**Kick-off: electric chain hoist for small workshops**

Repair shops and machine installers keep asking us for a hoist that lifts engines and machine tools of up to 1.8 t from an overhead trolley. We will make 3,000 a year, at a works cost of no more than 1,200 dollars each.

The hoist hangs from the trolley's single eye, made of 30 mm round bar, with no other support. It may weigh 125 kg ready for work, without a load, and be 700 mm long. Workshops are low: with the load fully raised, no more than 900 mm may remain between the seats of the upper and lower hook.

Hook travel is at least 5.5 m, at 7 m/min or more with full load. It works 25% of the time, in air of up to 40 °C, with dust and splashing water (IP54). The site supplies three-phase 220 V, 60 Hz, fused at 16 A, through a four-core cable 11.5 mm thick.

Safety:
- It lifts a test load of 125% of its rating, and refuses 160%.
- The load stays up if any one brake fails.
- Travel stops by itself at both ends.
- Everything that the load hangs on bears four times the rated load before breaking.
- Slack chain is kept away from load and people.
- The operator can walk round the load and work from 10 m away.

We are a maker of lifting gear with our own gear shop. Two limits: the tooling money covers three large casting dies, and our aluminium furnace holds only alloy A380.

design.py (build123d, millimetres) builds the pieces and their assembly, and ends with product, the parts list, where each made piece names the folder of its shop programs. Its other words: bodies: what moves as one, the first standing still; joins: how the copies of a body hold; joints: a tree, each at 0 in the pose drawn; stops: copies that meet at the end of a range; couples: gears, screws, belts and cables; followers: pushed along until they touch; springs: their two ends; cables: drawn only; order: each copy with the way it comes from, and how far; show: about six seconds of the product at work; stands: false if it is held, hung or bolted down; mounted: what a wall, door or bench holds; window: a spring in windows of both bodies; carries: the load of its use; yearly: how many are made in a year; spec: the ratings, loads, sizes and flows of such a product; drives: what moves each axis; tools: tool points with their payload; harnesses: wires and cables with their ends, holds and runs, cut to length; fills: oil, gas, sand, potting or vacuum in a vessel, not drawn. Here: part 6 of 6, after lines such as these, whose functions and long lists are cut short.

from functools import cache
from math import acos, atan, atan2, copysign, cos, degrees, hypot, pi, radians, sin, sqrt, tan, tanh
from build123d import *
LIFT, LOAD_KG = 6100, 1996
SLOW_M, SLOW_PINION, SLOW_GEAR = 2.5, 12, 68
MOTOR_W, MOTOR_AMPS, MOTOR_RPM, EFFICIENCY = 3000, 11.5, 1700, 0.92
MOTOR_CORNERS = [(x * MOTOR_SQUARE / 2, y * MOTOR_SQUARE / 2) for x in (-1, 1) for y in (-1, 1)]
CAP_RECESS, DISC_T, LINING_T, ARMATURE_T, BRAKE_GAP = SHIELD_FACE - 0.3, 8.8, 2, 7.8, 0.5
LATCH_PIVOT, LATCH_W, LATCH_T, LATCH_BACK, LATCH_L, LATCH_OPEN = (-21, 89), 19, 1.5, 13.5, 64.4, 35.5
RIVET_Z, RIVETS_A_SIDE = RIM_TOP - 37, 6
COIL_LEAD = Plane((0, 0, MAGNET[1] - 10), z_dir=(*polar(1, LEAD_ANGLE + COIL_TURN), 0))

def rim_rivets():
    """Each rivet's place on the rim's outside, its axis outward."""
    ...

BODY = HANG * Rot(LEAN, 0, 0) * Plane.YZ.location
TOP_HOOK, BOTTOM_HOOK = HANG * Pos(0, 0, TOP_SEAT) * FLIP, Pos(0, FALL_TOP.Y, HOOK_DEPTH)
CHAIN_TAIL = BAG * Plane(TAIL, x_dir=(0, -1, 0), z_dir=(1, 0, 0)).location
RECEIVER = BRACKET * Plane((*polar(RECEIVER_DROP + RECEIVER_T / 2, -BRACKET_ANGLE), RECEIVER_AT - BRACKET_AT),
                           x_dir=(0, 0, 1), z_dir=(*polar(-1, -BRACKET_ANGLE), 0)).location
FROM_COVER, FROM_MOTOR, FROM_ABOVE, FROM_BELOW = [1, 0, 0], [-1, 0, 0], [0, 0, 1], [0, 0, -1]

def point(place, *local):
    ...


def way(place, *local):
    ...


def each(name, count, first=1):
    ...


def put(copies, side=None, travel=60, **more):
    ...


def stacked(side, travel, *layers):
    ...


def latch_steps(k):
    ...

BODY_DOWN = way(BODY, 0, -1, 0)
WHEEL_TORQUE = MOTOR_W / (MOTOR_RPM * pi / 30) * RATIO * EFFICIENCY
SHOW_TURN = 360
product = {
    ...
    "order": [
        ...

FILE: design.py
        {"group": "brake disc", "steps": [put("Brake disc-1"), put("Brake lining-1", FROM_COVER), put("Brake lining-2", FROM_MOTOR)]},
        {"group": "coil", "steps": [put("Coil bobbin-1"), put("Brake coil-1", in_place="wound")]},
        {"group": "brake", "steps": [
            put("Brake magnet-1"), put("@coil", FROM_COVER, 40), put("Coil grommet-1", way(BODY, *COIL_LEAD.z_dir), 20), put("Coil potting-1", in_place="poured"),
            *stacked(FROM_COVER, 40, each("Brake spring", 6), "Armature-1", each("Brake sleeve", 3))]},
        {"group": "motor", "steps": [
            put("Motor housing-1"), put("Motor grommet-1", FROM_COVER),
            *stacked(FROM_MOTOR, 180, "@stator", "@rotor", "Wave washer-1", "End shield-1", "Shield grommet-1", each("Shield screw", 4)),
            put("Hub key-1", way(BODY, 1, 0, 0), 10),
            *stacked(FROM_MOTOR, 60, "Brake hub-1", "Hub washer-1", "Hub screw-1", "@brake disc", "@brake", each("Brake screw", 3))]},
        *stacked(FROM_MOTOR, 60, "Coupling-1", "@motor"),
        *[put(copy, path=[[-38, 0, 0], way(BODY, x / 2, y / 2, 0)]) for name in ("Motor washer", "Motor screw") for copy, (x, y) in zip(each(name, 4), MOTOR_CORNERS)],
        *stacked(FROM_MOTOR, 60, "Motor cap-1", each("Motor washer", 4, 5), each("Cap screw", 4)),
        # Receiver and control cover
        {"group": "receiver lid", "steps": [put("Receiver lid-1"), *stacked(way(RECEIVER, 0, 0, 1), 20, "Lid gasket-1", "Receiver board-1", each("Board screw", 4))]},
        {"group": "receiver", "steps": [
            put("Receiver case-1"), put("Light pipe-1", way(RECEIVER, 0, 0, 1), 30), put("Nut plate-1", path=[way(RECEIVER, 0, -1, 0), way(RECEIVER, 0, 0, -40)]),
            put("Receiver gland-1", way(RECEIVER, 0, -1, 0)), put("Gland nut-1", path=[way(RECEIVER, 0, 6, 0), way(RECEIVER, 0, 0, -40)]),
            put("@receiver lid", way(RECEIVER, 0, 0, -1), 30), put(each("Lid screw", 4), way(RECEIVER, 0, 0, 1), 40)]},
        *stacked(BODY_DOWN, 50, "Lead holder-1", each("Hanger screw", 2), "Receiver bracket-1", each("Hanger screw", 2, 3)),
        put("@receiver", way(RECEIVER, 0, 0, -1)), put(each("Receiver screw", 2), way(RECEIVER, 0, 1, 0), 20),
        *stacked(way(BODY, -1, 0, 0), 30, "Lead clamp-1", each("Clamp screw", 2)),
        put("Lead tie-1", in_place="tied"),
        *stacked(FROM_COVER, 130, "Cover gasket-1", each("Gasket stop", 4), "Control cover-1", each("Cover washer", 4), each("Cover screw", 4)),
        # Bag, chain and bottom block
        put("Bag strap-1", [0, -1, 0]),
        put("Bag bolt-1", FROM_MOTOR, 125), put("Bag nut-1", FROM_COVER, 20),
        put(["Load chain-1", "Chain fall-1", "Chain heap-1"], in_place="threaded"),
        put("Tail buffer-1", FROM_MOTOR, 130),
        *[put(copy, way(CHAIN_TAIL, side, 0, 0), 40) for copy, side in (("Chain stop-1", 1), ("Chain stop-2", -1), ("Stop screw-1", 1), ("Stop nut-1", -1))],
        {"group": "bag", "steps": [
            put("Bag-1"), put("Bag band-1", FROM_BELOW, 360), put(each("Band seam", 2), in_place="threaded"),
            put("Bag right side-1", FROM_COVER), put("Bag left side-1", FROM_MOTOR), put("Bag rim-1", FROM_ABOVE),
            *[put(each(name, RIVETS_A_SIDE, 1 + k), way(rim_rivets()[k], 0, 0, side), 15)
              for k in range(0, 4 * RIVETS_A_SIDE, RIVETS_A_SIDE) for name, side in (("Rim washer", -1), ("Rim rivet", 1))]]},
        put("@bag", FROM_BELOW, 400),
        put(each("Strap rivet", 4), [0, -1, 0], 20),
        *stacked(FROM_BELOW, 210, "Limit plate-1", "Hook buffer-1"),
        {"group": "bottom hook", "steps": [
            put("Bottom hook-1"), *latch_steps(2),
            *stacked(FROM_ABOVE, 50, ["Thrust bearing seat-1", "Thrust bearing washer-1"], "Hook nut-1"), put("Shank pin-2", FROM_COVER)]},
        put("Hook holder-1", FROM_COVER),
        *stacked(FROM_MOTOR, 60, "@bottom hook", "Hook holder-2"),
        put(each("Holder screw", 2), FROM_COVER), put(each("Holder nut", 2), FROM_MOTOR),
    ],
    # Lowering, the ratchet stands and the load brake slips on it; lifting, it runs past the pawl
    "show": [
        {"move": {"brake": BRAKE_GAP}, "seconds": 0.2},
        {"move": {"wheel": -SHOW_TURN}, "seconds": 2.3, "steady": True},
        {"move": {"brake": 0, "latch": LATCH_OPEN}, "seconds": 0.5},
        {"move": {"latch": 0, "swivel": 360}, "seconds": 1},
        {"move": {"brake": BRAKE_GAP}, "seconds": 0.2},
        {"move": {"wheel": 0, "ratchet": -SHOW_TURN * SLOW_GEAR / SLOW_PINION}, "seconds": 2.3, "steady": True},
        {"move": {"brake": 0}, "seconds": 0.2},
    ],
    "stands": False,
    "mounted": ["Top hook-1"],
    "spec": {"grams": 107000, "size": [615, None, None], "volts": 220, "watts": MOTOR_W, "ip": 54,
             "mates": [["Cable entry-1", "M20x1.5"], ["Top hook-1", "hook seat 47"], ["Bottom hook-1", "hook seat 47"],
                       *[[copy, f"{side} seat {number}"] for number, *copies in (("6014", "Pocket wheel-1", "Centre frame-1"), ("6210", "Pocket wheel-1", "Gear case-1"),
                                                                                 ("6205", "Rotor shaft-1", "Motor housing-1"), ("6204", "Pinion shaft-1", "Gear cover-1"))
                         for copy, side in zip(copies, ("shaft", "housing"))],
                       ["Rotor shaft-1", "keyed shaft 20"], ["Brake hub-1", "keyed hub 20"], ["Clutch hub-1", "KM 8 thread"]],
             "work": [{"drive": "wheel", "by": "motor", "out": "lift", "travel": LIFT, "newtons": round(9.81 * LOAD_KG), "rated": round(1000 * WHEEL_TORQUE)}],
             "loads": [{"on": "Bottom hook-1", "newtons": round(9.81 * LOAD_KG), "way": [0, 0, -1], "at": point(BOTTOM_HOOK)}]},
}
